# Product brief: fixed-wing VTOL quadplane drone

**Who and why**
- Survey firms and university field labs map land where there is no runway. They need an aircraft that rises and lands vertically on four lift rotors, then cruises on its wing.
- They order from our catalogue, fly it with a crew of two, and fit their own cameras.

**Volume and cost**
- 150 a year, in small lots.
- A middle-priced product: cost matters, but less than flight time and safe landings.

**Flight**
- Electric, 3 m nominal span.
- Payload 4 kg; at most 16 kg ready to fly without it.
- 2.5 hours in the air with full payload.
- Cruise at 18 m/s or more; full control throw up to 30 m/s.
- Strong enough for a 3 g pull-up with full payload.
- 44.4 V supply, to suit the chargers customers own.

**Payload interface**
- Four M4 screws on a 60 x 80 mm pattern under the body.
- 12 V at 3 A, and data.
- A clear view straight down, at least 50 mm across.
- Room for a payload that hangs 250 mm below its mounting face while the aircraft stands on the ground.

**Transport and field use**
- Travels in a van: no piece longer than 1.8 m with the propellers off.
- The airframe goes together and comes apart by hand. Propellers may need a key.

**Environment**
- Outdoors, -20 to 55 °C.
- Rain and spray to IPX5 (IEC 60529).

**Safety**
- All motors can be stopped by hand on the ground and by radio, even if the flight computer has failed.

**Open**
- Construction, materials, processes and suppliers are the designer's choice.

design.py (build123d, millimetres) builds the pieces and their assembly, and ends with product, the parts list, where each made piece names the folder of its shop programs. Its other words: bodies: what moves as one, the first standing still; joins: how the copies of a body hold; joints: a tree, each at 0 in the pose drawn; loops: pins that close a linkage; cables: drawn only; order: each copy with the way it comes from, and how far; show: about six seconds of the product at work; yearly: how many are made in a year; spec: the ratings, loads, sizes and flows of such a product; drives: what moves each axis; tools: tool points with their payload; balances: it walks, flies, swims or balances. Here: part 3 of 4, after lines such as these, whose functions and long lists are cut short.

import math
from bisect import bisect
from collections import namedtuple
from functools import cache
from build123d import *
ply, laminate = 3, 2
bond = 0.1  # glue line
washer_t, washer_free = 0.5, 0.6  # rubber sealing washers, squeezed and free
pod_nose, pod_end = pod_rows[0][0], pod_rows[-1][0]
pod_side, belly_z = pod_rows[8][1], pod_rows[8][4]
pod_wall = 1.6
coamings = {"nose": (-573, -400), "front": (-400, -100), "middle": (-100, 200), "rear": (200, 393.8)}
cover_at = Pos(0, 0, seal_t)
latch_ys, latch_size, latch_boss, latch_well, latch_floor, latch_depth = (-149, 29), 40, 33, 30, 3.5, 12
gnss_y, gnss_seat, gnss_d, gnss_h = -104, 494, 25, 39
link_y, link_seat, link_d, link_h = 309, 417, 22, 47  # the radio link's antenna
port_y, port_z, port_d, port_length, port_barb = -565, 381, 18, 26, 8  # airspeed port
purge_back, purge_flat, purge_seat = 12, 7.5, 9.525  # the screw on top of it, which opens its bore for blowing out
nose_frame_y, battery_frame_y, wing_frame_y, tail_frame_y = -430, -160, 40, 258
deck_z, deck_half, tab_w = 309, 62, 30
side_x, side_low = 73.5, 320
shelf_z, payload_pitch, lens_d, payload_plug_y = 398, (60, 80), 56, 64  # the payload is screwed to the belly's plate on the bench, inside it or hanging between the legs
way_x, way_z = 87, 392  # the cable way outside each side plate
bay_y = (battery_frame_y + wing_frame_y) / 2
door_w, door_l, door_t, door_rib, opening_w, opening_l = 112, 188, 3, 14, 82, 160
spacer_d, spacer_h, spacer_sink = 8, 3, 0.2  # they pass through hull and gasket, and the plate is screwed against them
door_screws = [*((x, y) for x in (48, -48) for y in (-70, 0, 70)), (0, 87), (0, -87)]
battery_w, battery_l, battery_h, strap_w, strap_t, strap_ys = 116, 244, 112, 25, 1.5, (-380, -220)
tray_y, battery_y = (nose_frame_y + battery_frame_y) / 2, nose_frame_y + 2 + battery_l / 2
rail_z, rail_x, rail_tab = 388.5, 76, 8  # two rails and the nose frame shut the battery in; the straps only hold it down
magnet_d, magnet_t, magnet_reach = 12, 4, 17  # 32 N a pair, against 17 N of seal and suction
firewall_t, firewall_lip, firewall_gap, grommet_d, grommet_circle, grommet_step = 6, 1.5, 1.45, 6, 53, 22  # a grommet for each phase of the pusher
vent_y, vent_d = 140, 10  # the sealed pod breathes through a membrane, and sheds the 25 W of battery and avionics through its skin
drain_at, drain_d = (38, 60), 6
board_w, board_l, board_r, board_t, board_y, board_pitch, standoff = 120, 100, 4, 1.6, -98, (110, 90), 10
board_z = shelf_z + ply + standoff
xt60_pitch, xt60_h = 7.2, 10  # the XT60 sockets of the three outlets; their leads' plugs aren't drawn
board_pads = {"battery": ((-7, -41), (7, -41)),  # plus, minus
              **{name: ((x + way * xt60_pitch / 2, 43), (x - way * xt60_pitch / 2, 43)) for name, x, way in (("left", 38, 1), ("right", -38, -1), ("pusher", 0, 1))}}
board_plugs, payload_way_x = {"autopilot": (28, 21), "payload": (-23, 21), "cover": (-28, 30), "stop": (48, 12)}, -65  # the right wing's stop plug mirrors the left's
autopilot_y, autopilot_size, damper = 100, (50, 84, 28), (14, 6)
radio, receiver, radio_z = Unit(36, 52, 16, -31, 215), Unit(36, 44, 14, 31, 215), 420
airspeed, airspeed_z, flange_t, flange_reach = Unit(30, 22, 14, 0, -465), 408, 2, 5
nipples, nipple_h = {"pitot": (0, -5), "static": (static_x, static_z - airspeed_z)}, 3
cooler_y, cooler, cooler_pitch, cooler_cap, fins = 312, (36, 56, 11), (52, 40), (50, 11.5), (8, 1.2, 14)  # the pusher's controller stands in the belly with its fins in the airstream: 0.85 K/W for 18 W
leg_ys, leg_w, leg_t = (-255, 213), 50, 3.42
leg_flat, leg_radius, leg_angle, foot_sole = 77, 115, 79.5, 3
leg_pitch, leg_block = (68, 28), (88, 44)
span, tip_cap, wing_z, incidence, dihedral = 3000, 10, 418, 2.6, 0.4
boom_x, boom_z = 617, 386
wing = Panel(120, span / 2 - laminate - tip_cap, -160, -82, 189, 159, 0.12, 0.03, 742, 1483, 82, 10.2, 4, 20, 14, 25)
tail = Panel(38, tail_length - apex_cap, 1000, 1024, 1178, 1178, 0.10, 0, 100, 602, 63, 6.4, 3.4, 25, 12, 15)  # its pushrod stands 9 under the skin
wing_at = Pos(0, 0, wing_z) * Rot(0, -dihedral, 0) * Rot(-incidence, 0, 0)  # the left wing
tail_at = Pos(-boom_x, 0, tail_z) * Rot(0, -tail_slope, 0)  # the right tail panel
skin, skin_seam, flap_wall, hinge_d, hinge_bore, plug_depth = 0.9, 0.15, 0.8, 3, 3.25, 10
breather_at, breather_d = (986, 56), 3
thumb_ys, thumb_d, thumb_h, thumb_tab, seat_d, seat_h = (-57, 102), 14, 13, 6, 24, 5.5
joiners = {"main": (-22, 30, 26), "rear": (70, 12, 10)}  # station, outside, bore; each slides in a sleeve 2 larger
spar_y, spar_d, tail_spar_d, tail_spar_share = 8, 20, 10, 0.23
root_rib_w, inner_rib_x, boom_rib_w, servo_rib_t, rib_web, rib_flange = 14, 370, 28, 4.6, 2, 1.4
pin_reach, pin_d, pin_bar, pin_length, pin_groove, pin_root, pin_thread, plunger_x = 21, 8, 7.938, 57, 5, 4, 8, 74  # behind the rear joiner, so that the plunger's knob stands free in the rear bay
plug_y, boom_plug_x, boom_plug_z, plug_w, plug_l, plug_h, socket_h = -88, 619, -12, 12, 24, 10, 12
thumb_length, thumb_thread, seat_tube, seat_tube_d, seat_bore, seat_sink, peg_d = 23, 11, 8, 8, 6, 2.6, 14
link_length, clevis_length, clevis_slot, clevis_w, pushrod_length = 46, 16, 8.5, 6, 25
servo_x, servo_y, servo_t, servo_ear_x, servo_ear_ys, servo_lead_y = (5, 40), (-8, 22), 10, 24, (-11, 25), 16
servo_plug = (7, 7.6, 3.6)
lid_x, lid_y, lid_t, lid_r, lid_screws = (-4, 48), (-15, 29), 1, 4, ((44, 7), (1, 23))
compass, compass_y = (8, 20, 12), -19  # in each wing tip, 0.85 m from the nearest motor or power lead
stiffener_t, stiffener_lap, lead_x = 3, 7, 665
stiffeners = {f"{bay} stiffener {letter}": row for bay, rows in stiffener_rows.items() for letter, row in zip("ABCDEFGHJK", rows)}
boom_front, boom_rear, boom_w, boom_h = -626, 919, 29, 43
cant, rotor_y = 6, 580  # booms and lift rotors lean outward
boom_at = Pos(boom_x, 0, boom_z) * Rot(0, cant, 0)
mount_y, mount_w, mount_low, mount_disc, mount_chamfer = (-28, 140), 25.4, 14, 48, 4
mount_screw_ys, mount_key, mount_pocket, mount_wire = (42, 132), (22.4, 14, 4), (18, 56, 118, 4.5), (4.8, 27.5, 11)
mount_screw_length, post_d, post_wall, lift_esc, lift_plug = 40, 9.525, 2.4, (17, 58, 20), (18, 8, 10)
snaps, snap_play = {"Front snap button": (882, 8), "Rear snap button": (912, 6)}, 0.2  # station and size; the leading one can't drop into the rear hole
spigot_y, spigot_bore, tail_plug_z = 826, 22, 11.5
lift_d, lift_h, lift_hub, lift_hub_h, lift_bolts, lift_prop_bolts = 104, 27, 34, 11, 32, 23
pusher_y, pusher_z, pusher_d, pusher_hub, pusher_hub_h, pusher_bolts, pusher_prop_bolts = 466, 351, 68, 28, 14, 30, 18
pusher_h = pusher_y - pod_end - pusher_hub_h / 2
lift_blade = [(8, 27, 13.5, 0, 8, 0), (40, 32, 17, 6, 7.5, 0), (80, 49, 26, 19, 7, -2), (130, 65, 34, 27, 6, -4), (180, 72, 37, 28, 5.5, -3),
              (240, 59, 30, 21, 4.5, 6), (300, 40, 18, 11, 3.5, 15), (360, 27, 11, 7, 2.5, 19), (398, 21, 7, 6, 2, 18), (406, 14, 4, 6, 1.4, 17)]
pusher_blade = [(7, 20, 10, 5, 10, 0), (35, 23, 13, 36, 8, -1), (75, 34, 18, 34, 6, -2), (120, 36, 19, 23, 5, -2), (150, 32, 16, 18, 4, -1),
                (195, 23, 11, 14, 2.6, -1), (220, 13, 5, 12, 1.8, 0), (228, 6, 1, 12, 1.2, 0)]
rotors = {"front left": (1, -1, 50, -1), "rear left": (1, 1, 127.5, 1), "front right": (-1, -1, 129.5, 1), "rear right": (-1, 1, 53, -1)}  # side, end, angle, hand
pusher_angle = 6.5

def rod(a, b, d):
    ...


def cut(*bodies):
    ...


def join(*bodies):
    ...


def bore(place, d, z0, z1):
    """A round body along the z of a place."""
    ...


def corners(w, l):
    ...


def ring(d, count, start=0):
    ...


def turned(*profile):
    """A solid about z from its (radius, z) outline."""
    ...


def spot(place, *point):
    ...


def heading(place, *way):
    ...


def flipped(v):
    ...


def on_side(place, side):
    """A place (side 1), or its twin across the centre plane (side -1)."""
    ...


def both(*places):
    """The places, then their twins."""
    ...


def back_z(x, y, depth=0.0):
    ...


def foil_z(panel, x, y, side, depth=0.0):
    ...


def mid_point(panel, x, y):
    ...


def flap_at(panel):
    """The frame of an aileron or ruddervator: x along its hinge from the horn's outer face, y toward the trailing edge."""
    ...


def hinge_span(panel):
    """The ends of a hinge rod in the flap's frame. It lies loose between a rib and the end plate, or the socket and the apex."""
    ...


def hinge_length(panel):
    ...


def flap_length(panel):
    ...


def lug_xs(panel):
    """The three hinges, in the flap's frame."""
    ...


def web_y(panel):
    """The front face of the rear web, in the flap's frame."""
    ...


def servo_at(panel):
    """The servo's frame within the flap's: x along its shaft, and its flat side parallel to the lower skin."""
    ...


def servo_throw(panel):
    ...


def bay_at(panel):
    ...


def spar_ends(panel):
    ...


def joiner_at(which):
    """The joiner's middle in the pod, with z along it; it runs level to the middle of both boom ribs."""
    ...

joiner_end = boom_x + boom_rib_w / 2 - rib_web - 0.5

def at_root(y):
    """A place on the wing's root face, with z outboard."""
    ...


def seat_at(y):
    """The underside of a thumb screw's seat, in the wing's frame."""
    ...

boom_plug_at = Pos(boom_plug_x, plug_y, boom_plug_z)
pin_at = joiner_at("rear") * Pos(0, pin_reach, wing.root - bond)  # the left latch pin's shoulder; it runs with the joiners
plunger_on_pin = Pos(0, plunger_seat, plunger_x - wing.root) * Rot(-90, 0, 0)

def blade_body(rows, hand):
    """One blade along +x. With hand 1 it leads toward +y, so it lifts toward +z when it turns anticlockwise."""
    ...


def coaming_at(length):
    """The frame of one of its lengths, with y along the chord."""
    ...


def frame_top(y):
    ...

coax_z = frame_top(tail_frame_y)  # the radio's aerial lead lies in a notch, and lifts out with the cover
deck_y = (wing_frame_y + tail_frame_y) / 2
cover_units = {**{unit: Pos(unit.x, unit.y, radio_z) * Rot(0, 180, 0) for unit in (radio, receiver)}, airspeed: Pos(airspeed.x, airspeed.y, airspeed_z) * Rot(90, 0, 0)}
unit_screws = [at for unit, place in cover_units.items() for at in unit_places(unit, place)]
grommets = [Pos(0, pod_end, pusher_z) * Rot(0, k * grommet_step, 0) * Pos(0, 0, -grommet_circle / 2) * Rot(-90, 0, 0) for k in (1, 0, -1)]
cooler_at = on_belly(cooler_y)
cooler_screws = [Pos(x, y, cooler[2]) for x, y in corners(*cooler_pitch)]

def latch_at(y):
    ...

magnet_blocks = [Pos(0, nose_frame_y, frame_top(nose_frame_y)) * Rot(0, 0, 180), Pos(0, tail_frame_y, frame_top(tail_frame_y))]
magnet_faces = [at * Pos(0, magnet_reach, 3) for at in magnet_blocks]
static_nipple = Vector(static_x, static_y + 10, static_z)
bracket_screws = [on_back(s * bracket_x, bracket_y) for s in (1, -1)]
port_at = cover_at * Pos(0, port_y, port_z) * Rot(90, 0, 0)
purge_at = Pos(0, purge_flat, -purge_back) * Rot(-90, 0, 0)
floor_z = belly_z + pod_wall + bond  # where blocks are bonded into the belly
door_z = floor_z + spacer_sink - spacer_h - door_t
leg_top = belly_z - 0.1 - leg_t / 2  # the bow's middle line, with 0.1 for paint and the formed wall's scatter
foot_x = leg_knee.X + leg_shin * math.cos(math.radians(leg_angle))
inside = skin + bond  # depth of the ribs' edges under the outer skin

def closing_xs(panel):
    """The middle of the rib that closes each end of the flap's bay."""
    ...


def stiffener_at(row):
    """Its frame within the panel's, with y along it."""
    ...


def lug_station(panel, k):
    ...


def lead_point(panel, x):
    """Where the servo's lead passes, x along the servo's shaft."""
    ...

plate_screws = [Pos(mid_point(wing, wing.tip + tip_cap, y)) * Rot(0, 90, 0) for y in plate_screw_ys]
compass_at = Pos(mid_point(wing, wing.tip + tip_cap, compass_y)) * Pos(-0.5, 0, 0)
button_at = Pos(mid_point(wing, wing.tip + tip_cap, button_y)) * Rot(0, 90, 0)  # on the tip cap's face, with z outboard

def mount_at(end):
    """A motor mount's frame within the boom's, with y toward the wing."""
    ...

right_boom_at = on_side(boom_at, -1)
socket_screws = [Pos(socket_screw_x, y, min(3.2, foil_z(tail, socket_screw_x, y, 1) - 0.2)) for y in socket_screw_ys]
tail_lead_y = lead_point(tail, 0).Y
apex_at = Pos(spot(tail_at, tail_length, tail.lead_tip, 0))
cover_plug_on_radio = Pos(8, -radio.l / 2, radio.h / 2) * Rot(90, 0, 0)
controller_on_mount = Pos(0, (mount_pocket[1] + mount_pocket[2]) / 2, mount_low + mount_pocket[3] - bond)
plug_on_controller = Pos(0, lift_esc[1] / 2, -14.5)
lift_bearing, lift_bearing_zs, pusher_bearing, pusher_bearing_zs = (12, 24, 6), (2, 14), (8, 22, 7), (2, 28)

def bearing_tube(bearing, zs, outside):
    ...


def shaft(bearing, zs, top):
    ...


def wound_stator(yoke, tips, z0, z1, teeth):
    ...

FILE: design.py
def make_pusher_motor_base():
    with BuildPart() as base:
        add(turned((pusher_bearing[1] / 2, 0), (21, 0), (21, 3), (31, 6), (31, 8), (pusher_bearing[1] / 2, 8)))
        add(bearing_tube(pusher_bearing, pusher_bearing_zs, 26))
        cut(*(rod((x, y, -1), (x, y, 6), 4) for x, y in ring(pusher_bolts, 4, 45)))
    return base.part


def make_pusher_motor_stator():
    return wound_stator(13, 29.5, 12, 33, 12)


def make_pusher_motor_bell():
    r = pusher_d / 2
    with BuildPart() as bell:
        add(turned((0, pusher_h), (pusher_hub / 2, pusher_h), (pusher_hub / 2, 47), (r - 5, 43), (r, 38), (r, 9), (r - 4, 9), (r - 4, 37), (14, 41), (0, 41)))
        cut(*(rod((x, y, 36), (x, y, 50), 10) for x, y in ring(44, 8)))
        join(shaft(pusher_bearing, pusher_bearing_zs, 42), bore(Pos(), 8, pusher_h - 1, pusher_h + 8))
        cut(*(rod((x, y, pusher_h - 8), (x, y, pusher_h + 1), 3) for x, y in ring(pusher_prop_bolts, 4, 45)))
    return bell.part


def propeller(rows, hand, hub, high, bolts):
    blade = blade_body(rows, hand)
    with BuildPart() as prop:
        add(bore(Rot(0, 0, 90), hub, -high / 2, high / 2))
        join(blade, blade.rotate(Axis.Z, 180))
        Hole(4.03)
        with Locations(*ring(bolts, 4, 45)):
            Hole(1.6)
    return prop.part


def make_clockwise_propeller():
    return propeller(lift_blade, -1, lift_hub, lift_hub_h, lift_prop_bolts)


def make_anticlockwise_propeller():
    return propeller(lift_blade, 1, lift_hub, lift_hub_h, lift_prop_bolts)


def make_pusher_propeller():
    return propeller(pusher_blade, -1, pusher_hub, pusher_hub_h, pusher_prop_bolts)


# ======== where the copies stand
flaps = {"left aileron": (wing, wing_at, 1), "right aileron": (wing, wing_at, -1), "right ruddervator": (tail, tail_at, 1), "left ruddervator": (tail, tail_at, -1)}
along_x, along_y, upside_down = Rot(0, 90, 0), Rot(-90, 0, 0), Rot(180, 0, 0)


def on_flaps(places, only=None):
    """The places that a function gives in each flap's frame."""
    return [on_side(at * flap_at(panel) * place, twin) for panel, at, twin in flaps.values() if only in (None, panel) for place in places(panel)]


def link_at(panel):
    """The pushrod's frame within the flap's, from the servo arm's pin toward the horn's."""
    shaft_at = servo_at(panel).position
    return Pos(laminate / 2, shaft_at.Y, shaft_at.Z - panel.arm) * Rot(math.degrees(math.atan2(panel.arm - panel.horn - shaft_at.Z, -shaft_at.Y)), 0, 0)


def clevises(panel):
    return [link_at(panel) * along_y, link_at(panel) * Pos(0, link_length, 0) * Rot(90, 0, 0)]


def clevis_pins(panel):
    return [at * Pos(-clevis_w / 2, 0, 0) * along_x for at in clevises(panel)]


def output_at(panel):
    return [Pos(servo_at(panel).position) * along_x * Rot(0, 0, -90)]


def spar_at(panel):
    a, b = spar_ends(panel)
    return Location(Plane((a + b) / 2, z_dir=b - a))


def spar_length(panel):
    a, b = spar_ends(panel)
    return (b - a).length


mounts = [on_side(boom_at, side) * mount_at(end) for side, end, _, _ in rotors.values()]
motors = [at * Pos(0, 0, boom_h / 2) for at in mounts]
bells = [on_side(boom_at, side) * Pos(0, end * rotor_y, boom_h / 2) * Rot(0, 0, angle) for side, end, angle, _ in rotors.values()]
hubs = [at * Pos(0, 0, lift_h + lift_hub_h / 2) for at in bells]
pusher_at = Pos(0, pod_end, pusher_z) * along_y
pusher_bell_at = pusher_at * Rot(0, 0, -pusher_angle)
payload_holes = [Pos(x, bay_y + y, door_z) for x, y in corners(*payload_pitch)]
breather_on_wing = Pos(*breather_at, foil_z(wing, *breather_at, 1, skin - bond / 2)) * Rot(math.degrees(math.atan(foil_z(wing, breather_at[0], breather_at[1] + 1, 1) - foil_z(wing, *breather_at, 1))) + 180, 0, 0)
pusher_holes = [pusher_at * Pos(x, y, -firewall_t) * upside_down for x, y in ring(pusher_bolts, 4, 45)]
board_posts = [Pos(x, board_y + y, 0) for x, y in corners(*board_pitch)]
leg_holes = [Pos(x, at + y, 0) for at in leg_ys for x, y in corners(*leg_pitch)]
door_holes = [Pos(x, bay_y + y, 0) for x, y in door_screws]
door_seats = [at * Pos(0, 0, floor_z + spacer_sink) * upside_down for at in door_holes]
antenna_seats = [cover_at * Pos(0, gnss_y, gnss_seat), cover_at * Pos(0, link_y, link_seat)]
autopilot_at = Pos(0, autopilot_y, deck_z + ply + damper[1])
sleeve_from = wing.root + 1
tail_plug_at = right_boom_at * Pos(0, spigot_y - 2, tail_plug_z) * Rot(90, 0, 0)
snap_turn = Rot(0, -90, 0)

places = {
    "Hull": [Pos()], "Cover": [cover_at], "Cover seal": [Pos()], "Firewall": [Pos()], "Firewall seal": [Pos()],
    "Grommet": grommets, "Vent membrane": [Pos(0, vent_y, belly_z + pod_wall)], "Drain valve": [Pos(*drain_at, belly_z + pod_wall)],
    **{f"{side} {length} coaming": [on_side(coaming_at(length), twin)] for length in coamings for side, twin in (("Left", 1), ("Right", -1))},
    "Nose frame": [Pos(0, nose_frame_y, 0)], "Battery frame": [Pos(0, battery_frame_y, 0)], "Wing frame": [Pos(0, wing_frame_y, 0)], "Tail frame": [Pos(0, tail_frame_y, 0)],
    "Battery tray": [Pos(0, tray_y, deck_z)], "Avionics deck": [Pos(0, deck_y, deck_z)], "Board shelf": [Pos(0, bay_y, shelf_z)], "Side plate": both(Pos(side_x, 0, 0)),
    "Front catch": [Pos(0, battery_frame_y, frame_top(battery_frame_y))], "Rear catch": [Pos(0, wing_frame_y, frame_top(wing_frame_y))],
    "Catch insert": [latch_at(y) * Pos(0, 0, -latch_depth) for y in latch_ys], "Latch plate": [latch_at(y) for y in latch_ys],
    "Latch seal": [latch_at(y) * Pos(0, 0, -latch_floor) for y in latch_ys], "Latch screw": [latch_at(y) * Pos(0, 0, washer_t - latch_floor) for y in latch_ys],
    "Latch insert": [latch_at(y) * Pos(0, 0, -latch_floor) for y in latch_ys],
    "Magnet block": magnet_blocks, "Frame magnet": [at * Pos(0, 0, -magnet_t) for at in magnet_faces], "Cover magnet": magnet_faces,
    "Nose bow": [cover_at], "Radio bow": [cover_at], "Static bar": [cover_at], "Antenna bracket": [cover_at], "Antenna seat": [cover_at],
    "Bracket insert": [cover_at * at * Pos(0, 0, -pod_wall - 2 * bond) for at in bracket_screws],
    "Bracket seal": [cover_at * at for at in bracket_screws], "Bracket screw": [cover_at * at * Pos(0, 0, washer_t) for at in bracket_screws],
    "Antenna bush": antenna_seats, "Antenna seal": antenna_seats,
    "Satellite antenna": [antenna_seats[0] * Pos(0, 0, washer_t)], "Radio antenna": [antenna_seats[1] * Pos(0, 0, washer_t)],
    "Airspeed port": [port_at], "Purge screw": [port_at * purge_at],
    "Door frame": [Pos(0, bay_y, floor_z)], "Door insert": door_seats, "Door spacer": door_seats,
    "Door gasket": [Pos(0, bay_y, door_z + door_t)], "Payload plate": [Pos(0, bay_y, door_z)], "Door screw": [at * Pos(0, 0, door_z) * upside_down for at in door_holes],
    "Leg": [Pos(0, y, 0) for y in leg_ys], "Leg block": [Pos(0, y, floor_z) for y in leg_ys],
    "Leg insert": [at * Pos(0, 0, floor_z) * upside_down for at in leg_holes], "Leg screw": [at * Pos(0, 0, leg_top - leg_t / 2) * upside_down for at in leg_holes],
    "Foot": [Pos(s * foot_x, y, 0) * Rot(0, 0, 90 - 90 * s) for y in leg_ys for s in (1, -1)],
    "Battery": [Pos(0, battery_y, deck_z + ply)], "Battery strap": [Pos(0, y, deck_z + ply) for y in strap_ys], "Battery rail": [Pos(0, 0, rail_z) * Rot(0, turn, 0) for turn in (0, 180)],
    "Power board": [Pos(0, board_y, board_z)], "Standoff": [at * Pos(0, 0, shelf_z + ply) for at in board_posts],
    "Standoff screw": [at * Pos(0, 0, shelf_z) * upside_down for at in board_posts], "Board screw": [at * Pos(0, 0, board_z + board_t) for at in board_posts],
    "Autopilot": [autopilot_at], "Damper": [Pos(x, autopilot_y + y, deck_z + ply) for x, y in corners(34, 66)],
    "Radio": [cover_at * cover_units[radio]], "Satellite receiver": [cover_at * cover_units[receiver]], "Airspeed sensor": [cover_at * cover_units[airspeed]],
    "Module screw": [cover_at * at * Pos(0, 0, flange_t) for at in unit_screws], "Module insert": [cover_at * at for at in unit_screws], "Cover plug": [cover_at * cover_units[radio] * cover_plug_on_radio],
    "Pusher controller": [cooler_at], "Controller seat": [cooler_at], "Controller gasket": [cooler_at * Pos(0, 0, cooler[2] - 1)],
    "Controller insert": [cooler_at * at for at in cooler_screws], "Controller screw": [cooler_at * at * Pos(0, 0, flange_t) for at in cooler_screws],
    "Payload nut": [at * Pos(0, 0, door_t) for at in payload_holes], "Payload seal": [at * upside_down for at in payload_holes], "Payload screw": [at * upside_down * Pos(0, 0, washer_t) for at in payload_holes],
    "Payload window": [Pos(0, bay_y, door_z + door_t + bond)], "Payload receptacle": [Pos(0, bay_y + payload_plug_y, door_z) * upside_down],
    "Button seal": both(wing_at * button_at), "Stop button": both(wing_at * button_at * Pos(0, 0, washer_t)), "Button nut": both(wing_at * button_at * Pos(0, 0, -rib_web) * upside_down),
    "Pusher motor base": [pusher_at], "Pusher motor stator": [pusher_at], "Pusher motor bearing": [pusher_at * Pos(0, 0, z) for z in pusher_bearing_zs],
    "Pusher motor bell": [pusher_bell_at], "Firewall spacer": [at * upside_down for at in pusher_holes], "Pusher motor washer": pusher_holes, "Pusher motor screw": [at * Pos(0, 0, 1) for at in pusher_holes],
    "Pusher propeller": [pusher_bell_at * Pos(0, 0, pusher_h + pusher_hub_h / 2) * upside_down],
    "Pusher propeller screw": [pusher_bell_at * Pos(x, y, pusher_h + pusher_hub_h) for x, y in ring(pusher_prop_bolts, 4, 45)],
    "Main pod sleeve": [joiner_at("main")], "Rear pod sleeve": [joiner_at("rear")], "Main joiner": [joiner_at("main")], "Rear joiner": [joiner_at("rear")],
    "Latch block": both(pin_at), **{f"Plunger {piece}": both(pin_at * plunger_on_pin) for piece in ("bush", "body", "pin")},
    **{f"Wing {piece}": both(wing_at * at_root(plug_y)) for piece in ("socket", "plug", "plug boot")},
    "Latch pin": both(pin_at), "Pin insert": both(pin_at * upside_down), "Compass": both(wing_at * compass_at * along_x), "Wing breather": both(wing_at * breather_on_wing),
    "Main wing sleeve": both(joiner_at("main") * Pos(0, 0, (sleeve_from + joiner_end) / 2)), "Rear wing sleeve": both(joiner_at("rear") * Pos(0, 0, (sleeve_from + joiner_end) / 2)),
    "Wing spar": both(wing_at * spar_at(wing)), "Inner rib": both(wing_at * Pos(inner_rib_x, 0, 0)), "Wing closing rib": both(wing_at * Pos(closing_xs(wing)[0], 0, 0)),
    "Middle wing rib": both(wing_at * Pos(lug_station(wing, 1), 0, 0)), "Outer wing rib": both(wing_at * Pos(lug_station(wing, 2), 0, 0)),
    "End plate": both(wing_at * Pos(span / 2 - laminate / 2, 0, 0)), "Tip insert": both(*(wing_at * at for at in plate_screws)),
    "End plate screw": both(*(wing_at * at * Pos(0, 0, laminate) for at in plate_screws)),
    "Screw seat": both(*(wing_at * seat_at(y) for y in thumb_ys)), "Thumb screw": both(*(wing_at * seat_at(y) * Pos(0, 0, seat_h) for y in thumb_ys)),
    "Saddle insert": both(*(wing_at * seat_at(y) * Pos(0, 0, -seat_tube) for y in thumb_ys)),
    **{f"Boom {piece}": both(wing_at * boom_plug_at) for piece in ("socket", "plug", "plug boot")},
    "Boom": both(boom_at), "Boom cap": both(boom_at * Pos(0, boom_front, 0)), "Left saddle": [boom_at], "Right saddle": [right_boom_at],
    "Motor mount": mounts, "Mount post": [at * Pos(0, y, 0) for at in mounts for y in mount_screw_ys],
    "Mount screw": [at * Pos(0, y, -boom_h / 2) * upside_down for at in mounts for y in mount_screw_ys],
    "Lift controller": [at * controller_on_mount for at in mounts], "Controller plug": [at * controller_on_mount * plug_on_controller for at in mounts],
    "Lead grommet": [at * Pos(*mount_wire[:2]) for at in motors],
    "Lift motor base": motors, "Lift motor stator": motors, "Lift motor bearing": [at * Pos(0, 0, z) for at in motors for z in lift_bearing_zs], "Lift motor bell": bells,
    "Lift motor screw": [at * Pos(x, y, mount_low) * upside_down for at in mounts for x, y in ring(lift_bolts, 4)],
    "Clockwise propeller": [hubs[0], hubs[3]], "Anticlockwise propeller": [hubs[1], hubs[2]],
    "Lift propeller screw": [at * Pos(x, y, lift_hub_h / 2) for at in hubs for x, y in ring(lift_prop_bolts, 4, 45)],
    "Right tail socket": [right_boom_at], "Left tail socket": [boom_at], "Apex": [apex_at], "Tail spar": both(tail_at * spar_at(tail)),
    "Lower closing rib": both(tail_at * Pos(closing_xs(tail)[0], 0, 0)), "Upper closing rib": both(tail_at * Pos(closing_xs(tail)[1], 0, 0)),
    "Middle tail rib": both(tail_at * Pos(lug_station(tail, 1), 0, 0)), "Upper tail rib": both(tail_at * Pos(lug_station(tail, 2), 0, 0)),
    "Socket screw": both(*(tail_at * at for at in socket_screws)), "Tail receptacle": both(tail_plug_at), "Tail plug": both(tail_plug_at),
    **{name: both(right_boom_at * Pos(0, y, 0) * snap_turn * Rot(0, 0, 180 * k)) for k, (name, (y, _)) in enumerate(snaps.items())},
    **{name: both((wing_at if row.panel is wing else tail_at) * stiffener_at(row)) for name, row in stiffeners.items()},
    "Wing web": on_flaps(lambda p: [Pos(0, web_y(p) + ply / 2, 0) * Rot(0, 0, -90)], wing), "Tail web": on_flaps(lambda p: [Pos(0, web_y(p) + ply / 2, 0) * Rot(0, 0, -90)], tail),
    "Aileron": on_flaps(lambda p: [Pos(laminate + flap_length(p) / 2, 0, 0)], wing), "Ruddervator": on_flaps(lambda p: [Pos(laminate + flap_length(p) / 2, 0, 0)], tail),
    "Aileron horn": on_flaps(lambda p: [Pos(laminate / 2, 0, 0)], wing), "Ruddervator horn": on_flaps(lambda p: [Pos(laminate / 2, 0, 0)], tail),
    "Hinge bush": on_flaps(lambda p: [Pos(lug_xs(p)[0], 0, 0) * along_x]),
    "Aileron hinge rod": on_flaps(lambda p: [Pos(sum(hinge_span(p)) / 2, 0, 0) * along_x], wing), "Ruddervator hinge rod": on_flaps(lambda p: [Pos(sum(hinge_span(p)) / 2, 0, 0) * along_x], tail),
    **{f"Servo {piece}": on_flaps(lambda p: [servo_at(p) * along_x]) for piece in ("case", "plug")}, "Wing servo output": on_flaps(output_at, wing), "Tail servo output": on_flaps(output_at, tail),
    "Servo screw": on_flaps(lambda p: [servo_at(p) * Pos(servo_ear_x, y, -1) * upside_down for y in servo_ear_ys]),
    "Servo lid": on_flaps(lambda p: [servo_at(p) * Pos(0, 0, -servo_t / 2 - bond - lid_t / 2) * along_x]),
    "Lid screw": on_flaps(lambda p: [servo_at(p) * Pos(x, y, -servo_t / 2 - bond - lid_t) * upside_down for x, y in lid_screws]),
    "Clevis": on_flaps(clevises), "Pushrod nut": on_flaps(lambda p: [at * Pos(0, 0, clevis_length) for at in clevises(p)]),
    "Pushrod": on_flaps(lambda p: [link_at(p) * Pos(0, (link_length + pushrod_length) / 2, 0) * along_y]),
    "Clevis pin": on_flaps(clevis_pins), "Clevis clip": on_flaps(lambda p: [at * Pos(0, 0, clevis_w + bond + 0.02) * Rot(0, 0, 90) for at in clevis_pins(p)]),
}
for piece in ("root fairing", "root rib", "boom rib", "wing servo rib", "tip cap", "wing upper skin", "wing lower skin"):
    places[f"Left {piece}"], places[f"Right {piece}"] = [wing_at], [on_side(wing_at, -1)]
for piece in ("foot rib", "tail servo rib", "tail upper skin", "tail lower skin"):
    places[f"Right {piece}"], places[f"Left {piece}"] = [tail_at], [on_side(tail_at, -1)]


def copies(piece, shape):
    return [at * shape for at in places[piece]]


def named(piece, share=0, shares=1):
    """The copies of a piece, or one of equal shares of them."""
    count = len(places[piece]) // shares
    return [f"{piece}-{share * count + k + 1}" for k in range(count)]


def one(piece, k=0):
    return f"{piece}-{k + 1}"


def place_of(copy):
    piece, _, number = copy.rpartition("-")
    return places[piece][int(number) - 1]


# ======== joins and order of assembly
up, down, ahead, aft = Vector(0, 0, 1), Vector(0, 0, -1), Vector(0, -1, 0), Vector(0, 1, 0)
joins = []
servo_outputs = [*named("Wing servo output"), *named("Tail servo output")]


def fix(how, parts, hosts):
    parts, hosts = ([x] if isinstance(x, str) else x for x in (parts, hosts))
    joins.extend([part, host, how] for part in parts for host in hosts)


def fix_each(how, parts, hosts):
    """Shares the parts out evenly among the hosts."""
    joins.extend([part, hosts[k * len(hosts) // len(parts)], how] for k, part in enumerate(parts))


def put(parts, way=None, travel=30):
    parts = [parts] if isinstance(parts, str) else list(parts)
    return {"put": parts, "from": way, "travel": travel} if way else {"put": parts}


def drive_in(parts, travel=25):
    """Screws, inserts and the like, each along its own axis."""
    ways = {}
    for part in [parts] if isinstance(parts, str) else parts:
        ways.setdefault(tuple(round(v, 5) for v in heading(place_of(part), 0, 0, 1)), []).append(part)
    return [put(same, list(way), travel) for way, same in ways.items()]


def group(name, *steps):
    return {"group": name, "steps": list(steps)}


def pointing(at, twin, *way):
    return heading(at, *way) if twin > 0 else flipped(heading(at, *way))

def pod_steps():
    hull, frames = one("Hull"), [one(f"{name} frame") for name in ("Nose", "Battery", "Wing", "Tail")]
    rims = [one(piece) for piece in places if piece.endswith("coaming")]
    fix("glue", [*frames, *rims, one("Firewall"), one("Door frame"), one("Controller seat"), *named("Leg block"), one("Cover seal"), one("Vent membrane")], hull)
    fix("glue", [one("Firewall seal"), *named("Firewall spacer")], one("Firewall"))
    fix("press", named("Grommet"), one("Firewall"))
    fix("press", one("Drain valve"), hull)
    fix("glue", one("Battery tray"), [*frames[:2], one("Leg block", 0)])
    fix("glue", named("Battery rail"), frames[:2])
    fix("glue", named("Side plate"), [*frames[1:3], one("Board shelf"), one("Main pod sleeve")])
    fix("glue", one("Avionics deck"), [*frames[2:], one("Leg block", 1)])
    fix("glue", [*named("Payload nut"), one("Payload window"), one("Payload receptacle")], one("Payload plate"))
    fix_each("glue", [one("Magnet block", 0), one("Front catch"), one("Rear catch"), one("Magnet block", 1)], frames)
    fix_each("glue", named("Frame magnet"), named("Magnet block"))
    fix_each("press", named("Catch insert"), [one("Front catch"), one("Rear catch")])
    fix_each("press", named("Leg insert"), named("Leg block"))
    fix_each("glue", named("Foot"), named("Leg"))
    fix("press", named("Door insert"), one("Door frame"))
    fix("press", named("Controller insert"), one("Controller seat"))
    fix("glue", named("Door spacer"), one("Door frame"))
    fix("glue", named("Damper"), [one("Avionics deck"), one("Autopilot")])
    shin = lambda s: Vector(s * math.cos(math.radians(leg_angle)), 0, -math.sin(math.radians(leg_angle)))
    steps = [
        group("avionics", put(one("Avionics deck")), put(named("Damper"), up), put(one("Autopilot"), up)),
        group("skeleton", put(one("Board shelf")), put(named("Standoff"), up), *drive_in(named("Standoff screw")),
              *(put(one("Side plate", k), Vector(s, 0, 0)) for k, s in enumerate((1, -1))), put(frames[1], ahead), put(frames[2], aft),
              put([one("Battery tray"), *named("Battery rail")], ahead), put(frames[0], ahead), put("@avionics", aft), put(frames[3], aft),
              put([one("Front catch"), one("Rear catch"), *named("Magnet block")], up), *drive_in(named("Catch insert")), put(named("Frame magnet"), up)),
        *(group(f"leg block {k + 1}", put(one("Leg block", k)), *drive_in(named("Leg insert", k, 2))) for k in (0, 1)),
        group("door frame", put(one("Door frame")), *drive_in(named("Door insert")), *drive_in(named("Door spacer"))),
        group("controller seat", put(one("Controller seat")), *drive_in(named("Controller insert"))),
        group("payload plate", put(one("Payload plate")), put([*named("Payload nut"), one("Payload window"), one("Payload receptacle")], up), put(named("Payload seal"), down), *drive_in(named("Payload screw"))),
        group("pusher", put(one("Firewall")), put([*named("Grommet"), *named("Firewall spacer")], aft),
              put([one("Pusher motor base"), one("Pusher motor stator"), *named("Pusher motor bearing"), one("Pusher motor bell")], aft), *drive_in(named("Pusher motor washer")), *drive_in(named("Pusher motor screw"))),
        put(hull), *(put(name, up, 200) for name in ("@leg block 1", "@leg block 2", "@door frame", "@controller seat", one("Vent membrane"), one("Drain valve"))),
        put("@skeleton", up, 200), put("@pusher", up, 100),
        *drive_in(one("Controller gasket"), 60), {"put": [one("Pusher controller")], "path": [heading(cooler_at, 0, 0, 30), aft * 20, up * 100]}, *drive_in(named("Controller screw")),
        put(named("Leg"), down), *drive_in(named("Leg screw")), *(put(named("Foot")[k::2], shin(s)) for k, s in enumerate((1, -1))),
        put(one("Door gasket"), down), put("@payload plate", down), *drive_in(named("Door screw"))]
    for k, (side, twin) in enumerate((("Left", 1), ("Right", -1))):
        fairing, block, out = one(f"{side} root fairing"), one("Latch block", k), Vector(twin, 0, 0)
        fix("glue", fairing, [hull, one("Wing socket", k), one("Main pod sleeve"), one("Rear pod sleeve")])
        fix("glue", block, [fairing, one("Rear pod sleeve")])
        fix("press", one("Plunger bush", k), block)
        steps += [group(f"{side.lower()} fairing", put(fairing), *drive_in(one("Wing socket", k))), put(f"@{side.lower()} fairing", out, 50),
                  group(f"{side.lower()} latch", put(block), *drive_in(one("Plunger bush", k))),
                  {"put": [f"@{side.lower()} latch"], "path": [out * -25, up * 60]}]
    # The sleeves of pod and wings are bonded on one jig with two ground mandrels, which holds their spacing to 0.05 against 0.2 of play.
    return steps + [put([one("Main pod sleeve"), one("Rear pod sleeve")], Vector(1, 0, 0), 2 * wing.root + 5), *(put(rim, up) for rim in rims),
                    {"put": [one("Power board")], "path": [up * 3, aft * 8, up * 33, aft * 6, up * 40]}, *drive_in(named("Board screw")),
                    put([one("Main joiner"), one("Rear joiner")], Vector(1, 0, 0), joiner_end + wing.root + 5)]


def flap_steps(k, name, surface):
    """Hangs a flap, and fits its servo and pushrod."""
    panel, at, twin = flaps[name]
    way, half = lambda *w: pointing(at * flap_at(panel), twin, *w), k % 2
    below = pointing(at * bay_at(panel), twin, 0, 0, -1)
    fix("glue", one(f"{surface} horn", half), one(surface, half))
    fix_each("snap", named("Clevis clip", k, 4), named("Clevis pin", k, 4))
    fix("press", one("Servo plug", k), one("Servo case", k))
    fix("glue", one("Hinge bush", k), one(f"{name.split()[0].capitalize()} {'wing' if panel is wing else 'tail'} servo rib"))
    link = pointing(at * flap_at(panel) * link_at(panel), twin, 0, 1, 0)
    aside = [group(name, put(one(surface, half)), put(one(f"{surface} horn", half), way(-1, 0, 0))),
             group(f"{name} pushrod", put(one("Pushrod", k)), *(put(one(piece, 2 * k + n), link * s) for piece in ("Pushrod nut", "Clevis") for n, s in enumerate((-1, 1)))),
             group(f"{name} servo", put([one("Servo case", k), servo_outputs[k]]), put(one("Servo plug", k), way(-1, 0, 0)))]
    steps = [put(one("Hinge bush", k), way(1, 0, 0), 8), put(f"@{name}", way(0, 1, 0), 40), put(one(f"{surface} hinge rod", half), way(1 if panel is wing else -1, 0, 0), hinge_length(panel) + 10),
             put(f"@{name} servo", below), *drive_in(named("Servo screw", k, 4)), put(one("Servo lid", k), below), *drive_in(named("Lid screw", k, 4)),
             put(f"@{name} pushrod", way(0, 0, -1)), put(named("Clevis pin", k, 4), way(-1, 0, 0), 10), *(put(one("Clevis clip", 2 * k + n), link * s, 6) for n, s in enumerate((-1, 1)))]
    return aside, steps


def wing_steps(k, side, twin):
    way, own = lambda *w: pointing(wing_at, twin, *w), lambda piece: one(f"{side} {piece}")
    level, spar = Vector(twin, 0, 0), pointing(wing_at * spar_at(wing), twin, 0, 0, 1)
    sleeves, skins = [one("Main wing sleeve", k), one("Rear wing sleeve", k)], [own("wing lower skin"), own("wing upper skin")]
    outer = [one("Wing closing rib", k), own("wing servo rib"), one("Middle wing rib", k), one("Outer wing rib", k)]
    strips = [one(name, k) for name, row in stiffeners.items() if row.panel is wing]
    fix("glue", sleeves, [own("root rib"), one("Inner rib", k), own("boom rib")])
    fix("glue", one("Wing spar", k), [one("Inner rib", k), own("boom rib"), *outer, own("tip cap")])
    fix("glue", skins, [own("root rib"), one("Inner rib", k), own("boom rib"), *outer, one("Wing web", k), own("tip cap")])
    fix("glue", skins[0], skins[1])
    fix("glue", strips, skins)
    fix("glue", one("Wing breather", k), skins[1])
    fix("glue", one("Compass", k), own("tip cap"))
    fix("glue", [one("Boom plug boot", k), *named("Screw seat", k, 2)], own("boom rib"))
    fix("glue", one("Wing plug boot", k), own("root rib"))
    fix("press", one("Pin insert", k), own("root rib"))
    fix("press", named("Tip insert", k, 2), own("tip cap"))
    aside, fitting = flap_steps(k, f"{side.lower()} aileron", "Aileron")
    tip = group(f"{side.lower()} tip", put(own("tip cap")), *drive_in(one("Button seal", k)), *drive_in(one("Stop button", k)), *drive_in(one("Button nut", k)))
    return [*aside, tip, group(f"{side.lower()} upper skin", put(skins[1]), *drive_in(one("Wing breather", k), 40)), group(
        f"{side.lower()} wing", put(own("boom rib")), put([one("Boom plug", k), one("Boom plug boot", k)], way(0, 0, -1)), put(sleeves, -level), put(one("Inner rib", k), -level, 260), put(own("root rib"), -level),
        put(one("Wing spar", k), spar, 280), *(put(rib, spar, wing.tip - x + 20) for rib, x in zip(outer, (closing_xs(wing)[0], wing.flap_from - 10, lug_station(wing, 1), lug_station(wing, 2)))),
        put(one("Wing web", k), pointing(wing_at * flap_at(wing), twin, 0, 1, 0)), put(strips, way(0, 0, 1), 50), put(skins[0], way(0, 0, -1), 40), put(f"@{side.lower()} upper skin", way(0, 0, 1), 40),
        put(f"@{side.lower()} tip", spar), *fitting, *drive_in([*named("Tip insert", k, 2), one("Compass", k)]), put(one("End plate", k), way(1, 0, 0)), *drive_in(named("End plate screw", k, 2)),
        *drive_in(named("Screw seat", k, 2)), *drive_in(one("Pin insert", k)), put(one("Latch pin", k), -level), put([one("Wing plug", k), one("Wing plug boot", k)], way(-1, 0, 0))),
        put(f"@{side.lower()} wing", level, joiner_end - wing.root + 10),
        # The plunger is screwed in once, with the wing home. From then on the latch pin's cone pushes it back; pulled and turned, it stays out while both hands draw the wing off.
        put([one("Plunger body", k), one("Plunger pin", k)], aft)]


def boom_steps(k, side, twin):
    top, normal = pointing(boom_at, twin, 0, 0, 1), pointing(wing_at, twin, 0, 0, 1)
    boom, saddle, steps = one("Boom", k), one(f"{side} saddle"), []
    fix("glue", [saddle, one("Boom cap", k), *named("Mount post", k, 2)], boom)
    fix("glue", one("Boom socket", k), saddle)
    fix("press", named("Saddle insert", k, 2), saddle)
    for n in (2 * k, 2 * k + 1):
        fix("glue", one("Lift controller", n), one("Motor mount", n))  # with heat-conducting silicone, which a blade parts
        fix_each("press", [one("Lead grommet", n), one("Controller plug", n)], [one("Motor mount", n), one("Lift controller", n)])
        motor = [one("Lift motor base", n), one("Lift motor stator", n), *named("Lift motor bearing", n, 4), one("Lift motor bell", n)]
        steps.append(group(f"lift drive {n + 1}", put(one("Motor mount", n)), put(one("Lead grommet", n), top), put(motor, top), *drive_in(named("Lift motor screw", n, 4)),
                           put(one("Lift controller", n), -top), put(one("Controller plug", n), heading(mounts[n], 0, 1, 0))))
    return [*steps, group(
        f"{side.lower()} boom", put(boom), put(saddle, top, 40), *drive_in(named("Saddle insert", k, 2)), put(one("Boom socket", k), normal), put(one("Boom cap", k), ahead), put(named("Mount post", k, 2), top, 50),
        *(put(f"@lift drive {n + 1}", top) for n in (2 * k, 2 * k + 1)), *drive_in(named("Mount screw", k, 2), 45)),
        put(f"@{side.lower()} boom", -normal, 60), *drive_in(named("Thumb screw", k, 2))]


def tail_steps():
    steps = []
    for k, (side, twin) in enumerate((("Right", 1), ("Left", -1))):
        way, own = lambda *w: pointing(tail_at, twin, *w), lambda piece: one(f"{side} {piece}")
        spar, skins = pointing(tail_at * spar_at(tail), twin, 0, 0, 1), [own("tail lower skin"), own("tail upper skin")]
        ribs = [one("Lower closing rib", k), own("tail servo rib"), one("Middle tail rib", k), one("Upper tail rib", k), one("Upper closing rib", k)]
        fix("glue", [one("Tail spar", k), *skins], [*ribs, own("foot rib"), one("Apex")])
        strips = [one(name, k) for name, row in stiffeners.items() if row.panel is tail]
        fix("glue", skins, [one("Tail web", k), *strips])
        fix("glue", skins[0], skins[1])
        fix("glue", one("Tail receptacle", k), own("tail socket"))
        fix("press", one("Tail plug", k), one("Tail receptacle", k))
        fix("snap", [one(name, k) for name in snaps], [own("tail socket"), one("Boom", 1 - k)])
        aside, fitting = flap_steps(k + 2, f"{side.lower()} ruddervator", "Ruddervator")
        # The tail plug belongs to the boom's lead, and is pushed on by hand just before the tail goes in
        steps += [*aside, group(f"{side.lower()} socket", put(own("tail socket")), *(put(one(name, k), ahead, 140) for name in reversed(snaps)),
                                put(one("Tail receptacle", k), ahead), put(one("Tail plug", k), ahead)),
                  group(f"{side.lower()} tail panel", put(one("Tail spar", k)), *(put(rib, spar, tail.tip) for rib in ribs), put(one("Tail web", k), aft), put(strips, way(0, 0, 1)),
                        put(skins[0], way(0, 0, -1)), put(skins[1], way(0, 0, 1)), put(own("foot rib"), -spar, 50), *fitting, put(f"@{side.lower()} socket", -spar, 40), *drive_in(named("Socket screw", k, 2)))]
    panels = [put(f"@{side} tail panel", pointing(tail_at * spar_at(tail), twin, 0, 0, -1)) for side, twin in (("right", 1), ("left", -1))]
    return [*steps, group("tail", put(one("Apex")), *panels), put("@tail", aft, boom_rear - spigot_y + 25)]


lift_props = [one("Clockwise propeller", 0), one("Anticlockwise propeller", 0), one("Anticlockwise propeller", 1), one("Clockwise propeller", 1)]


def closing_steps():
    cover, bows = one("Cover"), [one("Nose bow"), one("Antenna bracket")]
    inserts, screws = named("Module insert"), named("Module screw")
    fix("glue", [*bows, one("Radio bow"), one("Static bar"), one("Antenna seat"), one("Airspeed port"), *named("Latch plate")], cover)
    fix_each("glue", named("Cover magnet"), bows)
    fix_each("magnet", named("Cover magnet"), named("Frame magnet"))
    fix_each("press", named("Antenna bush"), [one("Antenna seat"), bows[1]])
    fix("press", named("Bracket insert"), bows[1])
    fix_each("press", inserts, [one("Radio bow"), one("Radio bow"), bows[0]])
    fix("press", one("Cover plug"), one("Radio"))
    fix_each("press", named("Latch insert"), named("Latch plate"))
    fix("tie", named("Battery strap"), [one("Battery"), one("Battery tray")])
    return [*drive_in(lift_props), *drive_in(named("Lift propeller screw")), put(one("Pusher propeller"), aft), *drive_in(named("Pusher propeller screw")),
            put(one("Battery"), up, 170), {"put": named("Battery strap"), "in_place": "threaded"}, put(one("Cover seal"), up), put(one("Firewall seal"), up),
            group("nose bow", put(bows[0]), *drive_in(inserts[4:]), put(one("Airspeed sensor"), ahead), *drive_in(screws[4:])),
            group("radio bow", put(one("Radio bow")), *drive_in(inserts[:4]), put([one("Radio"), one("Satellite receiver")], down), *drive_in(screws[:4]), put(one("Cover plug"), ahead)),
            group("antenna bracket", put(bows[1]), *drive_in(named("Bracket insert")), *drive_in(one("Antenna bush", 1))),
            group("cover", put(cover), *(put(name, down, 50) for name in (one("Static bar"), "@nose bow", "@radio bow", "@antenna bracket")), *drive_in(named("Bracket seal")), *drive_in(named("Bracket screw")),
                  put(named("Cover magnet"), down), *drive_in(named("Latch plate")), *drive_in(named("Latch insert")), put(one("Antenna seat"), up), *drive_in(one("Antenna bush", 0)),
                  put(named("Antenna seal"), up), put([one("Satellite antenna"), one("Radio antenna")], up), put(one("Airspeed port"), ahead, 50), *drive_in(one("Purge screw"))),
            put("@cover", up, 60), *drive_in(named("Latch seal")), *drive_in(named("Latch screw"))]


sides = [(0, "Left", 1), (1, "Right", -1)]
order = [*pod_steps(), *(s for side in sides for s in wing_steps(*side)), *(s for side in sides for s in boom_steps(*side)), *tail_steps(), *closing_steps()]


# ======== axes
def axis_of(name, on, copy, body=None, **more):
    """A hinge about the z of a copy."""
    return {"name": name, "type": "hinge", "on": on, "moves": body or name, "at": place_of(copy).position, "axis": heading(place_of(copy), 0, 0, 1), **more}


bodies, joints, loops, drives = {"frame": [one("Hull")]}, [], [], []
for k, name in enumerate(f"{corner} rotor" for corner in rotors):
    bodies[name] = [one("Lift motor bell", k), lift_props[k], *named("Lift propeller screw", k, 4)]
    joints.append(axis_of(name, "frame", one("Lift motor bell", k)))
    drives.append({"joint": name, "by": [one("Lift motor stator", k), one("Lift motor bell", k)], "rated": 2.4, "peak": 4.5, "speed": 3600 * 6})
bodies["pusher"] = [one("Pusher motor bell"), one("Pusher propeller"), *named("Pusher propeller screw")]
joints.append(axis_of("pusher", "frame", one("Pusher motor bell")))
drives.append({"joint": "pusher", "by": [one("Pusher motor stator"), one("Pusher motor bell")], "rated": 1.2, "peak": 2.4, "speed": 7000 * 6})
for k, (name, (panel, _, _)) in enumerate(flaps.items()):
    surface, throw = name.split()[1].capitalize(), [-servo_throw(panel), servo_throw(panel)]
    bodies[name] = [one(surface, k % 2), one(f"{surface} horn", k % 2)]
    bodies[f"{name} servo"] = [servo_outputs[k]]
    bodies[f"{name} pushrod"] = [one("Pushrod", k), *(copy for piece in ("Pushrod nut", "Clevis", "Clevis pin", "Clevis clip") for copy in named(piece, k, 4))]
    joints += [axis_of(f"{name} servo", "frame", servo_outputs[k], range=throw), axis_of(f"{name} pushrod", f"{name} servo", one("Clevis pin", 2 * k)),
               axis_of(name, "frame", one(f"{surface} hinge rod", k % 2))]
    pin = place_of(one("Clevis pin", 2 * k + 1))
    loops.append({"between": [f"{name} pushrod", name], "at": spot(pin, 0, 0, clevis_w / 2), "axis": heading(pin, 0, 0, 1)})
    drives.append({"joint": f"{name} servo", "by": [one("Servo case", k), servo_outputs[k]], "rated": 0.4, "peak": 1.2, "speed": 400})
for k, side, _ in sides:
    name = f"{side.lower()} wing latch"
    bodies[name] = [one("Plunger pin", k)]
    joints.append({**axis_of(name, "frame", one("Plunger pin", k)), "type": "slide", "range": [0, 4], "holds_by": [one("Plunger pin", k), one("Plunger body", k)]})


# ======== cables
def cable(d, colour, *corners_of_way, twin=1):
    """A cable along straight runs between the corners, each rounded to over three diameters."""
    way = [Vector(p) if twin > 0 else flipped(Vector(p)) for p in corners_of_way]
    runs = [(b - a).normalized() for a, b in zip(way, way[1:])]
    through = [(way[0], runs[0])]
    for corner, before, after in zip(way[1:], runs, runs[1:]):
        reach = max(3.2 * d * math.tan(math.radians(before.get_angle(after)) / 2), 2)
        through += [(corner - before * reach, before), (corner + after * reach, after)]
    return {"d": d, "finish": f"{colour} rubber", "through": [["frame", *point] for point in (*through, (way[-1], runs[-1]))]}


def two_cores(*corners_of_way, twin=1):
    """A light supply lead as its two cores."""
    # The signal wires that run with them aren't drawn
    return [cable(1.4, colour, *(Vector(p) + Vector(s, s, s) * 0.5 for p in corners_of_way), twin=twin) for s, colour in zip((1, -1), poles)]


def on_board(x, y, z=0):
    return Vector(x, board_y + y, board_z + board_t + z)


def lifted(point, z):
    return Vector(point.X, point.Y, z)


def autopilot_port(x, end):
    return spot(autopilot_at, x, end * (autopilot_size[1] / 2 - 9), autopilot_size[2] / 2 + 3)


def unit_port(unit, x, end):
    """A socket in a module's end."""
    return spot(cover_at * cover_units[unit], x, end * unit.l / 2, unit.h / 2)


def under_back(x, *ys):
    """Points of a lead that is taped under the cover."""
    return [spot(cover_at, x, y, back_z(x, y, pod_wall + 2.5)) for y in ys]


def over_joiner(start):
    """From the power board, over the main joiner and down to the wing frame's window."""
    return start, lifted(start, 456), (start.X, 8, 456), (start.X, 8, 406)


poles = ("red", "black")


def pod_cables():
    out = []
    for k, colour in enumerate(poles):
        pad = on_board(*board_pads["battery"][k])
        out.append(cable(6, colour, (pad.X, battery_y + battery_l / 2 - 2, 435), lifted(pad, 435), pad))
        plug = on_board(*board_pads["pusher"][k], xt60_h)
        ends = [spot(cooler_at, plug.X, 8 - cooler_cap[0] / 2, cooler[2] + cooler_cap[1] + z) for z in (25, 0)]
        out.append(cable(4, colour, *over_joiner(plug), (plug.X, 60, 406), (plug.X, 170, ends[0].Z), *ends))
    for at in grommets:
        ends = [spot(cooler_at, at.position.X, cooler_cap[0] / 2 + y, cooler[2] + cooler_cap[1] - 4) for y in (0, 12)]
        out.append(cable(4, "black", *ends, spot(at, 0, 0, -20), spot(at, 0, 0, 4.4)))
    plugs, socket = {name: on_board(*at, 7) for name, at in board_plugs.items()}, spot(place_of(one("Payload receptacle")), 0, 0, -14)
    feed, data = autopilot_port(6, -1), autopilot_port(-6, -1)
    cover_plug, way = spot(place_of(one("Cover plug")), 0, 0, 14), Vector(payload_way_x, plugs["payload"].Y)
    return out + [
        cable(4, "grey", *over_joiner(plugs["autopilot"]), lifted(feed, 406), feed),
        # Its loop lets the cover lie on the wing, still plugged in, while the battery is changed.
        cable(4, "grey", *over_joiner(plugs["cover"]), (-58, 80, 406), (-58, 160, 358), (-58, 240, 362), (55, 240, 368), (55, 140, 385), (cover_plug.X, 140, cover_plug.Z), cover_plug),
        # The payload's leads have the slack to let its plate down.
        *two_cores(plugs["payload"], lifted(plugs["payload"], 428), lifted(way, 428), lifted(way, 388), (62, -130, 388), (62, socket.Y, 388), lifted(socket, 388) + ahead * 1.5, socket + ahead * 1.5),
        cable(2, "grey", data, lifted(data, 352), (data.X, 28, 352), (-62, 28, 352), (-62, 28, 380), lifted(socket, 380) + aft * 2, socket + aft * 2)]


def cover_cables():
    gnss, link = (spot(at, 0, 0, washer_t - 8) for at in antenna_seats)
    barb, nipple = spot(port_at, 0, 0, -port_length - port_barb), spot(cover_at, *static_nipple)
    pitot, static = (spot(cover_at * cover_units[airspeed], *at, airspeed.h + nipple_h) for at in nipples.values())
    aerial, stub, sensor = unit_port(receiver, -12, -1), unit_port(radio, 0, 1), unit_port(airspeed, -8, -1)
    bus = unit_port(radio, -8, -1), unit_port(receiver, 12, -1), unit_port(receiver, 0, -1)
    return [
        cable(2.5, "black", gnss, lifted(gnss, 464), (aerial.X, gnss_y, 464), *under_back(aerial.X, -60, -10, 50, 140), aerial + ahead * 12, aerial),
        cable(2.5, "black", link, lifted(link, 390), (stub.X, 290, 390), (stub.X, 268, coax_z - 6), (stub.X, 254, coax_z), stub + aft * 4, stub),
        cable(6, "white", barb, barb + aft * 8, pitot + ahead * 8, pitot), cable(6, "white", nipple, static),
        *two_cores(bus[0], bus[0] + ahead * 12, bus[1] + ahead * 16, bus[1]),
        *two_cores(bus[2], bus[2] + ahead * 12, *under_back(bus[2].X, 150), *under_back(-aerial.X, 70, -10, -80, -150, -280, -340, -400, nose_frame_y), (-aerial.X, nose_frame_y - 11, 427),
                   (-aerial.X, airspeed.y, 388), lifted(sensor, 388), sensor)]


def side_cables(twin):
    """From the power board and the autopilot, through one wing and boom, to its drives and servos."""
    out, root, plug = [], wing_at * at_root(plug_y), wing_at * boom_plug_at
    in_wing, in_boom = lambda *p: spot(wing_at, *p), lambda *p: spot(boom_at, *p)
    for k, (y, colour) in enumerate(zip((-4, -8.5), poles)):
        pad, end = on_board(*board_pads["left"][k], xt60_h), spot(root, 0, y, -socket_h)
        out.append(cable(4, colour, pad, lifted(pad, 451), (pad.X + 4, end.Y, 451), (88, end.Y, end.Z), end, twin=twin))
    end, start = spot(root, 0, 4, -socket_h), autopilot_port(18, -1)
    out.append(cable(4, "grey", start, lifted(start, way_z + 3), (way_x, start.Y, way_z + 3), (way_x, end.Y, way_z + 3), (way_x, end.Y, end.Z), end, twin=twin))
    end, start = spot(root, 0, 9, -socket_h), on_board(*board_plugs["stop"], 7)
    out += two_cores(start, lifted(start, end.Z), (70, end.Y, end.Z), end, twin=twin)  # the stop button's own wires
    for y, colour in zip((-4, -8.5, 1), (*poles, "grey")):
        lane = plug_y + y
        out.append(cable(4, colour, spot(root, 0, y, plug_h), spot(root, 0, y, 60), *(in_wing(inner_rib_x + x, lane + 4.5, 6) for x in (-40, 40)), in_wing(boom_x - 60, lane, 12),
                         in_wing(boom_plug_x, lane, 12), spot(plug, 0, y, plug_h), twin=twin))

    def across(x, *ys):
        """Through the boom rib, and aft through the stiffeners' notches."""
        lane, z = plug_y + 9 - x, 11
        return [spot(root, 0, 7 - x, plug_h), spot(root, 0, 7 - x, 60), *(in_wing(inner_rib_x + s, lane - 4, z) for s in (-40, 40)), in_wing(boom_x - 50, lane, 16), in_wing(lead_x + x, lane, 16),
                *(in_wing(lead_x + x, y, foil_z(wing, lead_x, y, 1, inside + 3)) for y in ys)]

    out += two_cores(*across(-1.7, -66, -36, -5, 22, lead_point(wing, 0).Y), *(in_wing(*lead_point(wing, x)) for x in (-48, servo_x[0] - servo_plug[0])), twin=twin)
    out += two_cores(*across(1.7, -66, -36, compass_y), in_wing(*mid_point(wing, 710, compass_y)), spot(wing_at * compass_at, -compass[0], 0, 0), twin=twin)
    # The stop button's wires lie above those two, and turn aft outboard of them
    out += two_cores(spot(root, -3.2, 7, plug_h), spot(root, -3.2, 7, 60), *(in_wing(inner_rib_x + s, plug_y + 2, 14) for s in (-40, 40)), *(in_wing(x, plug_y + 9, 18.6) for x in (boom_x - 50, 645)),
                     in_wing(lead_x + 4.6, plug_y + 9, 19.5), *(in_wing(lead_x + 4.6, y, foil_z(wing, lead_x, y, 1, inside + 3)) for y in (-66, -51)),
                     in_wing(*mid_point(wing, 710, -51)), spot(wing_at * button_at, 0, 2.5, washer_t - 17), twin=twin)

    def from_saddle(x, y, z):
        start = spot(plug, x, y, -socket_h)
        local = spot(boom_at.inverse(), *start)
        return start, in_boom(local.X, local.Y, z)

    esc_ends = controller_on_mount.position.Y + lift_esc[1] / 2 + lift_plug[1], controller_on_mount.position.Y - lift_esc[1] / 2
    for end in (-1, 1):
        y = end * (rotor_y - esc_ends[0])
        for s, colour in zip((1, -1), poles):
            out.append(cable(4, colour, *from_saddle(2.4 * s, 8.5 * end, 0), in_boom(6.8 * s, y - end * 120, 6.5), in_boom(6.8 * s, y, 6.5), twin=twin))
        out.append(cable(2, "grey", *from_saddle(2.4, 3 * end, -8), in_boom(6.8, y - end * 120, 1), in_boom(6.8, y, 1), twin=twin))
        mount = on_side(boom_at, twin) * mount_at(end)
        for (dx, dy), (side, turn, z) in zip(ring(4.3, 3), ((6.7, 46, 0.2), (6.7, 41, 3.8), (-6.7, 39, 0.2))):  # the three phases, either side of the post
            x, y = mount_wire[0] + dx, mount_wire[1] + dy
            out.append(cable(3.5, "black", *(spot(mount, *p) for p in ((x, y, boom_h / 2 + 2), (x, y, z), (side, turn, z), (side, esc_ends[1], z)))))
    out += two_cores(*from_saddle(-2.4, 3, -12), in_boom(-7, 300, -12), in_boom(-7, 770, -12), in_boom(0, 770, 0), in_boom(0, 680, 0), in_boom(0, 680, tail_plug_z),
                     in_boom(0, spigot_y - 16, tail_plug_z), twin=twin)  # the fold lets the tail come out with its plug
    in_tail = [(-5, tail_lead_y, -1), (60, tail_lead_y, -1), lead_point(tail, -25), lead_point(tail, servo_x[0] - servo_plug[0])]
    return out + two_cores(*(spot(right_boom_at, 0, y, tail_plug_z) for y in (spigot_y + 12, 970)), *(spot(tail_at, *p) for p in in_tail), twin=-twin)


# ======== pieces
def made(material, finish, *pieces):
    return {piece: {"folder": piece.lower().replace(" ", "_"), "material": material, "finish": finish} for piece in pieces}


def pair(*pieces):
    return [f"{side} {piece}" for piece in pieces for side in ("Left", "Right")]


def standard(name, *pieces, **more):
    return {piece: {"bought": name, **more} for piece in pieces}


def unit(name, material, finish, grams, *pieces, **more):
    return standard(name, *pieces, material=material, finish=finish, grams=grams, **more)


def thread(d, pitch, z0, z1, at=((0, 0),), male=False):
    return [{"male": male, "d": d, "pitch": pitch, "from": [x, y, z0], "to": [x, y, z1]} for x, y in at]


def carbon(d, inner, length, *pieces):
    name = f"carbon fibre tube {d} x {inner}, {length:.0f} long" if inner else f"carbon fibre rod {d}, {length:.0f} long"
    return unit(name, "carbon fibre", "black", round(1.55e-3 * math.pi / 4 * (d * d - inner * inner) * length, 1), *pieces)


def sleeve_sizes(which, length):
    return joiners[which][1] + 2, joiners[which][1] + 0.2, length


tubes = {"Main pod sleeve": sleeve_sizes("main", 2 * wing.root - 2), "Rear pod sleeve": sleeve_sizes("rear", 2 * wing.root - 2),
         "Main wing sleeve": sleeve_sizes("main", joiner_end - sleeve_from), "Rear wing sleeve": sleeve_sizes("rear", joiner_end - sleeve_from),
         "Main joiner": (*joiners["main"][1:], 2 * joiner_end - 0.4), "Rear joiner": (*joiners["rear"][1:], 2 * joiner_end - 0.4),
         "Wing spar": (spar_d, spar_d - 2, spar_length(wing)), "Tail spar": (tail_spar_d, tail_spar_d - 2, spar_length(tail)),
         "Aileron hinge rod": (hinge_d, 0, hinge_length(wing)), "Ruddervator hinge rod": (hinge_d, 0, hinge_length(tail))}
white, black, grey, anodised = "white paint", "#1c1c1e plastic", "#8c8c8c plastic", "#1c1c1e anodised aluminium"
lift_motor = "brushless outrunner motor 9710, 100 KV, 44.4 V, 55 A, sensorless"
pusher_motor = "brushless outrunner motor 5921, 200 KV, 44.4 V, 1.8 kW, sensorless"
servo = "sealed wing servo 30 x 10 x 35, 7.4 V, 1.2 N m, steel gears 300:1, magnetic encoder, socket in the case"
plunger = "index plunger M8x1, pin 4, travel 4, with rest position"
floating_plug = "keyed blind-mate plug, 2 x 60 A and 12 signal contacts, potted, floating in an EPDM boot with a sealing collar"
pieces = {
    **made("ABS", white, "Hull", "Cover", *pair("wing upper skin", "wing lower skin", "tail upper skin", "tail lower skin"), "Aileron", "Ruddervator", "Servo lid"),
    **made("PA12", white, *pair("root fairing", "tip cap", "tail socket"), "Apex"),
    **made("PA12", black, *pair("saddle", "wing servo rib", "tail servo rib"), "Boom cap", "Foot", "Latch plate", "Antenna seat", "Antenna bracket", "Firewall"),
    **made("PA12", grey, *pair("root rib", "boom rib", "foot rib"), "Front catch", "Rear catch", "Magnet block", "Nose bow", "Door frame", "Leg block",
           "Radio bow", "Static bar", "Controller seat", "Latch block", *pair(*(f"{length} coaming" for length in coamings))),
    **made("foam", "#e6dfc4 plastic", *stiffeners), **made("aluminium 6061-T6", "aluminium", "Mount post"),
    **made("plywood", "plywood", "Nose frame", "Battery frame", "Wing frame", "Tail frame", "Battery tray", "Battery rail", "Avionics deck", "Board shelf", "Side plate", "Wing web", "Tail web"),
    **made("phenolic laminate", "#222224 plastic", "End plate", "Inner rib", "Wing closing rib", "Middle wing rib", "Outer wing rib", "Lower closing rib", "Upper closing rib",
           "Middle tail rib", "Upper tail rib", "Aileron horn", "Ruddervator horn", "Payload plate"),
    **made("aluminium 6063-T6", "#1c1c1e paint", "Boom"), **made("aluminium 7075-T6", "#1c1c1e paint", "Leg"),
    "Motor mount": {"folder": "motor_mount", "material": "aluminium 6061-T6", "finish": anodised, "threads": thread(4, 0.7, mount_low - mount_key[2], boom_h / 2, [(0, y) for y in mount_screw_ys])},
    "Thumb screw": {"folder": "thumb_screw", "material": "aluminium 6061-T6", "finish": "#c8202a anodised aluminium", "threads": thread(5, 0.8, -thumb_length, thumb_thread - thumb_length, male=True)},
    "Latch pin": {"folder": "latch_pin", "material": "stainless steel 303", "finish": "stainless steel", "threads": thread(5, 0.8, 1.6, pin_thread, male=True)},
    "Airspeed port": {"folder": "airspeed_port", "material": "aluminium 6061-T6", "finish": white, "threads": [{"male": False, "d": 5, "pitch": 0.8, "from": purge_at.position, "to": [0, 0, -purge_back]}]},
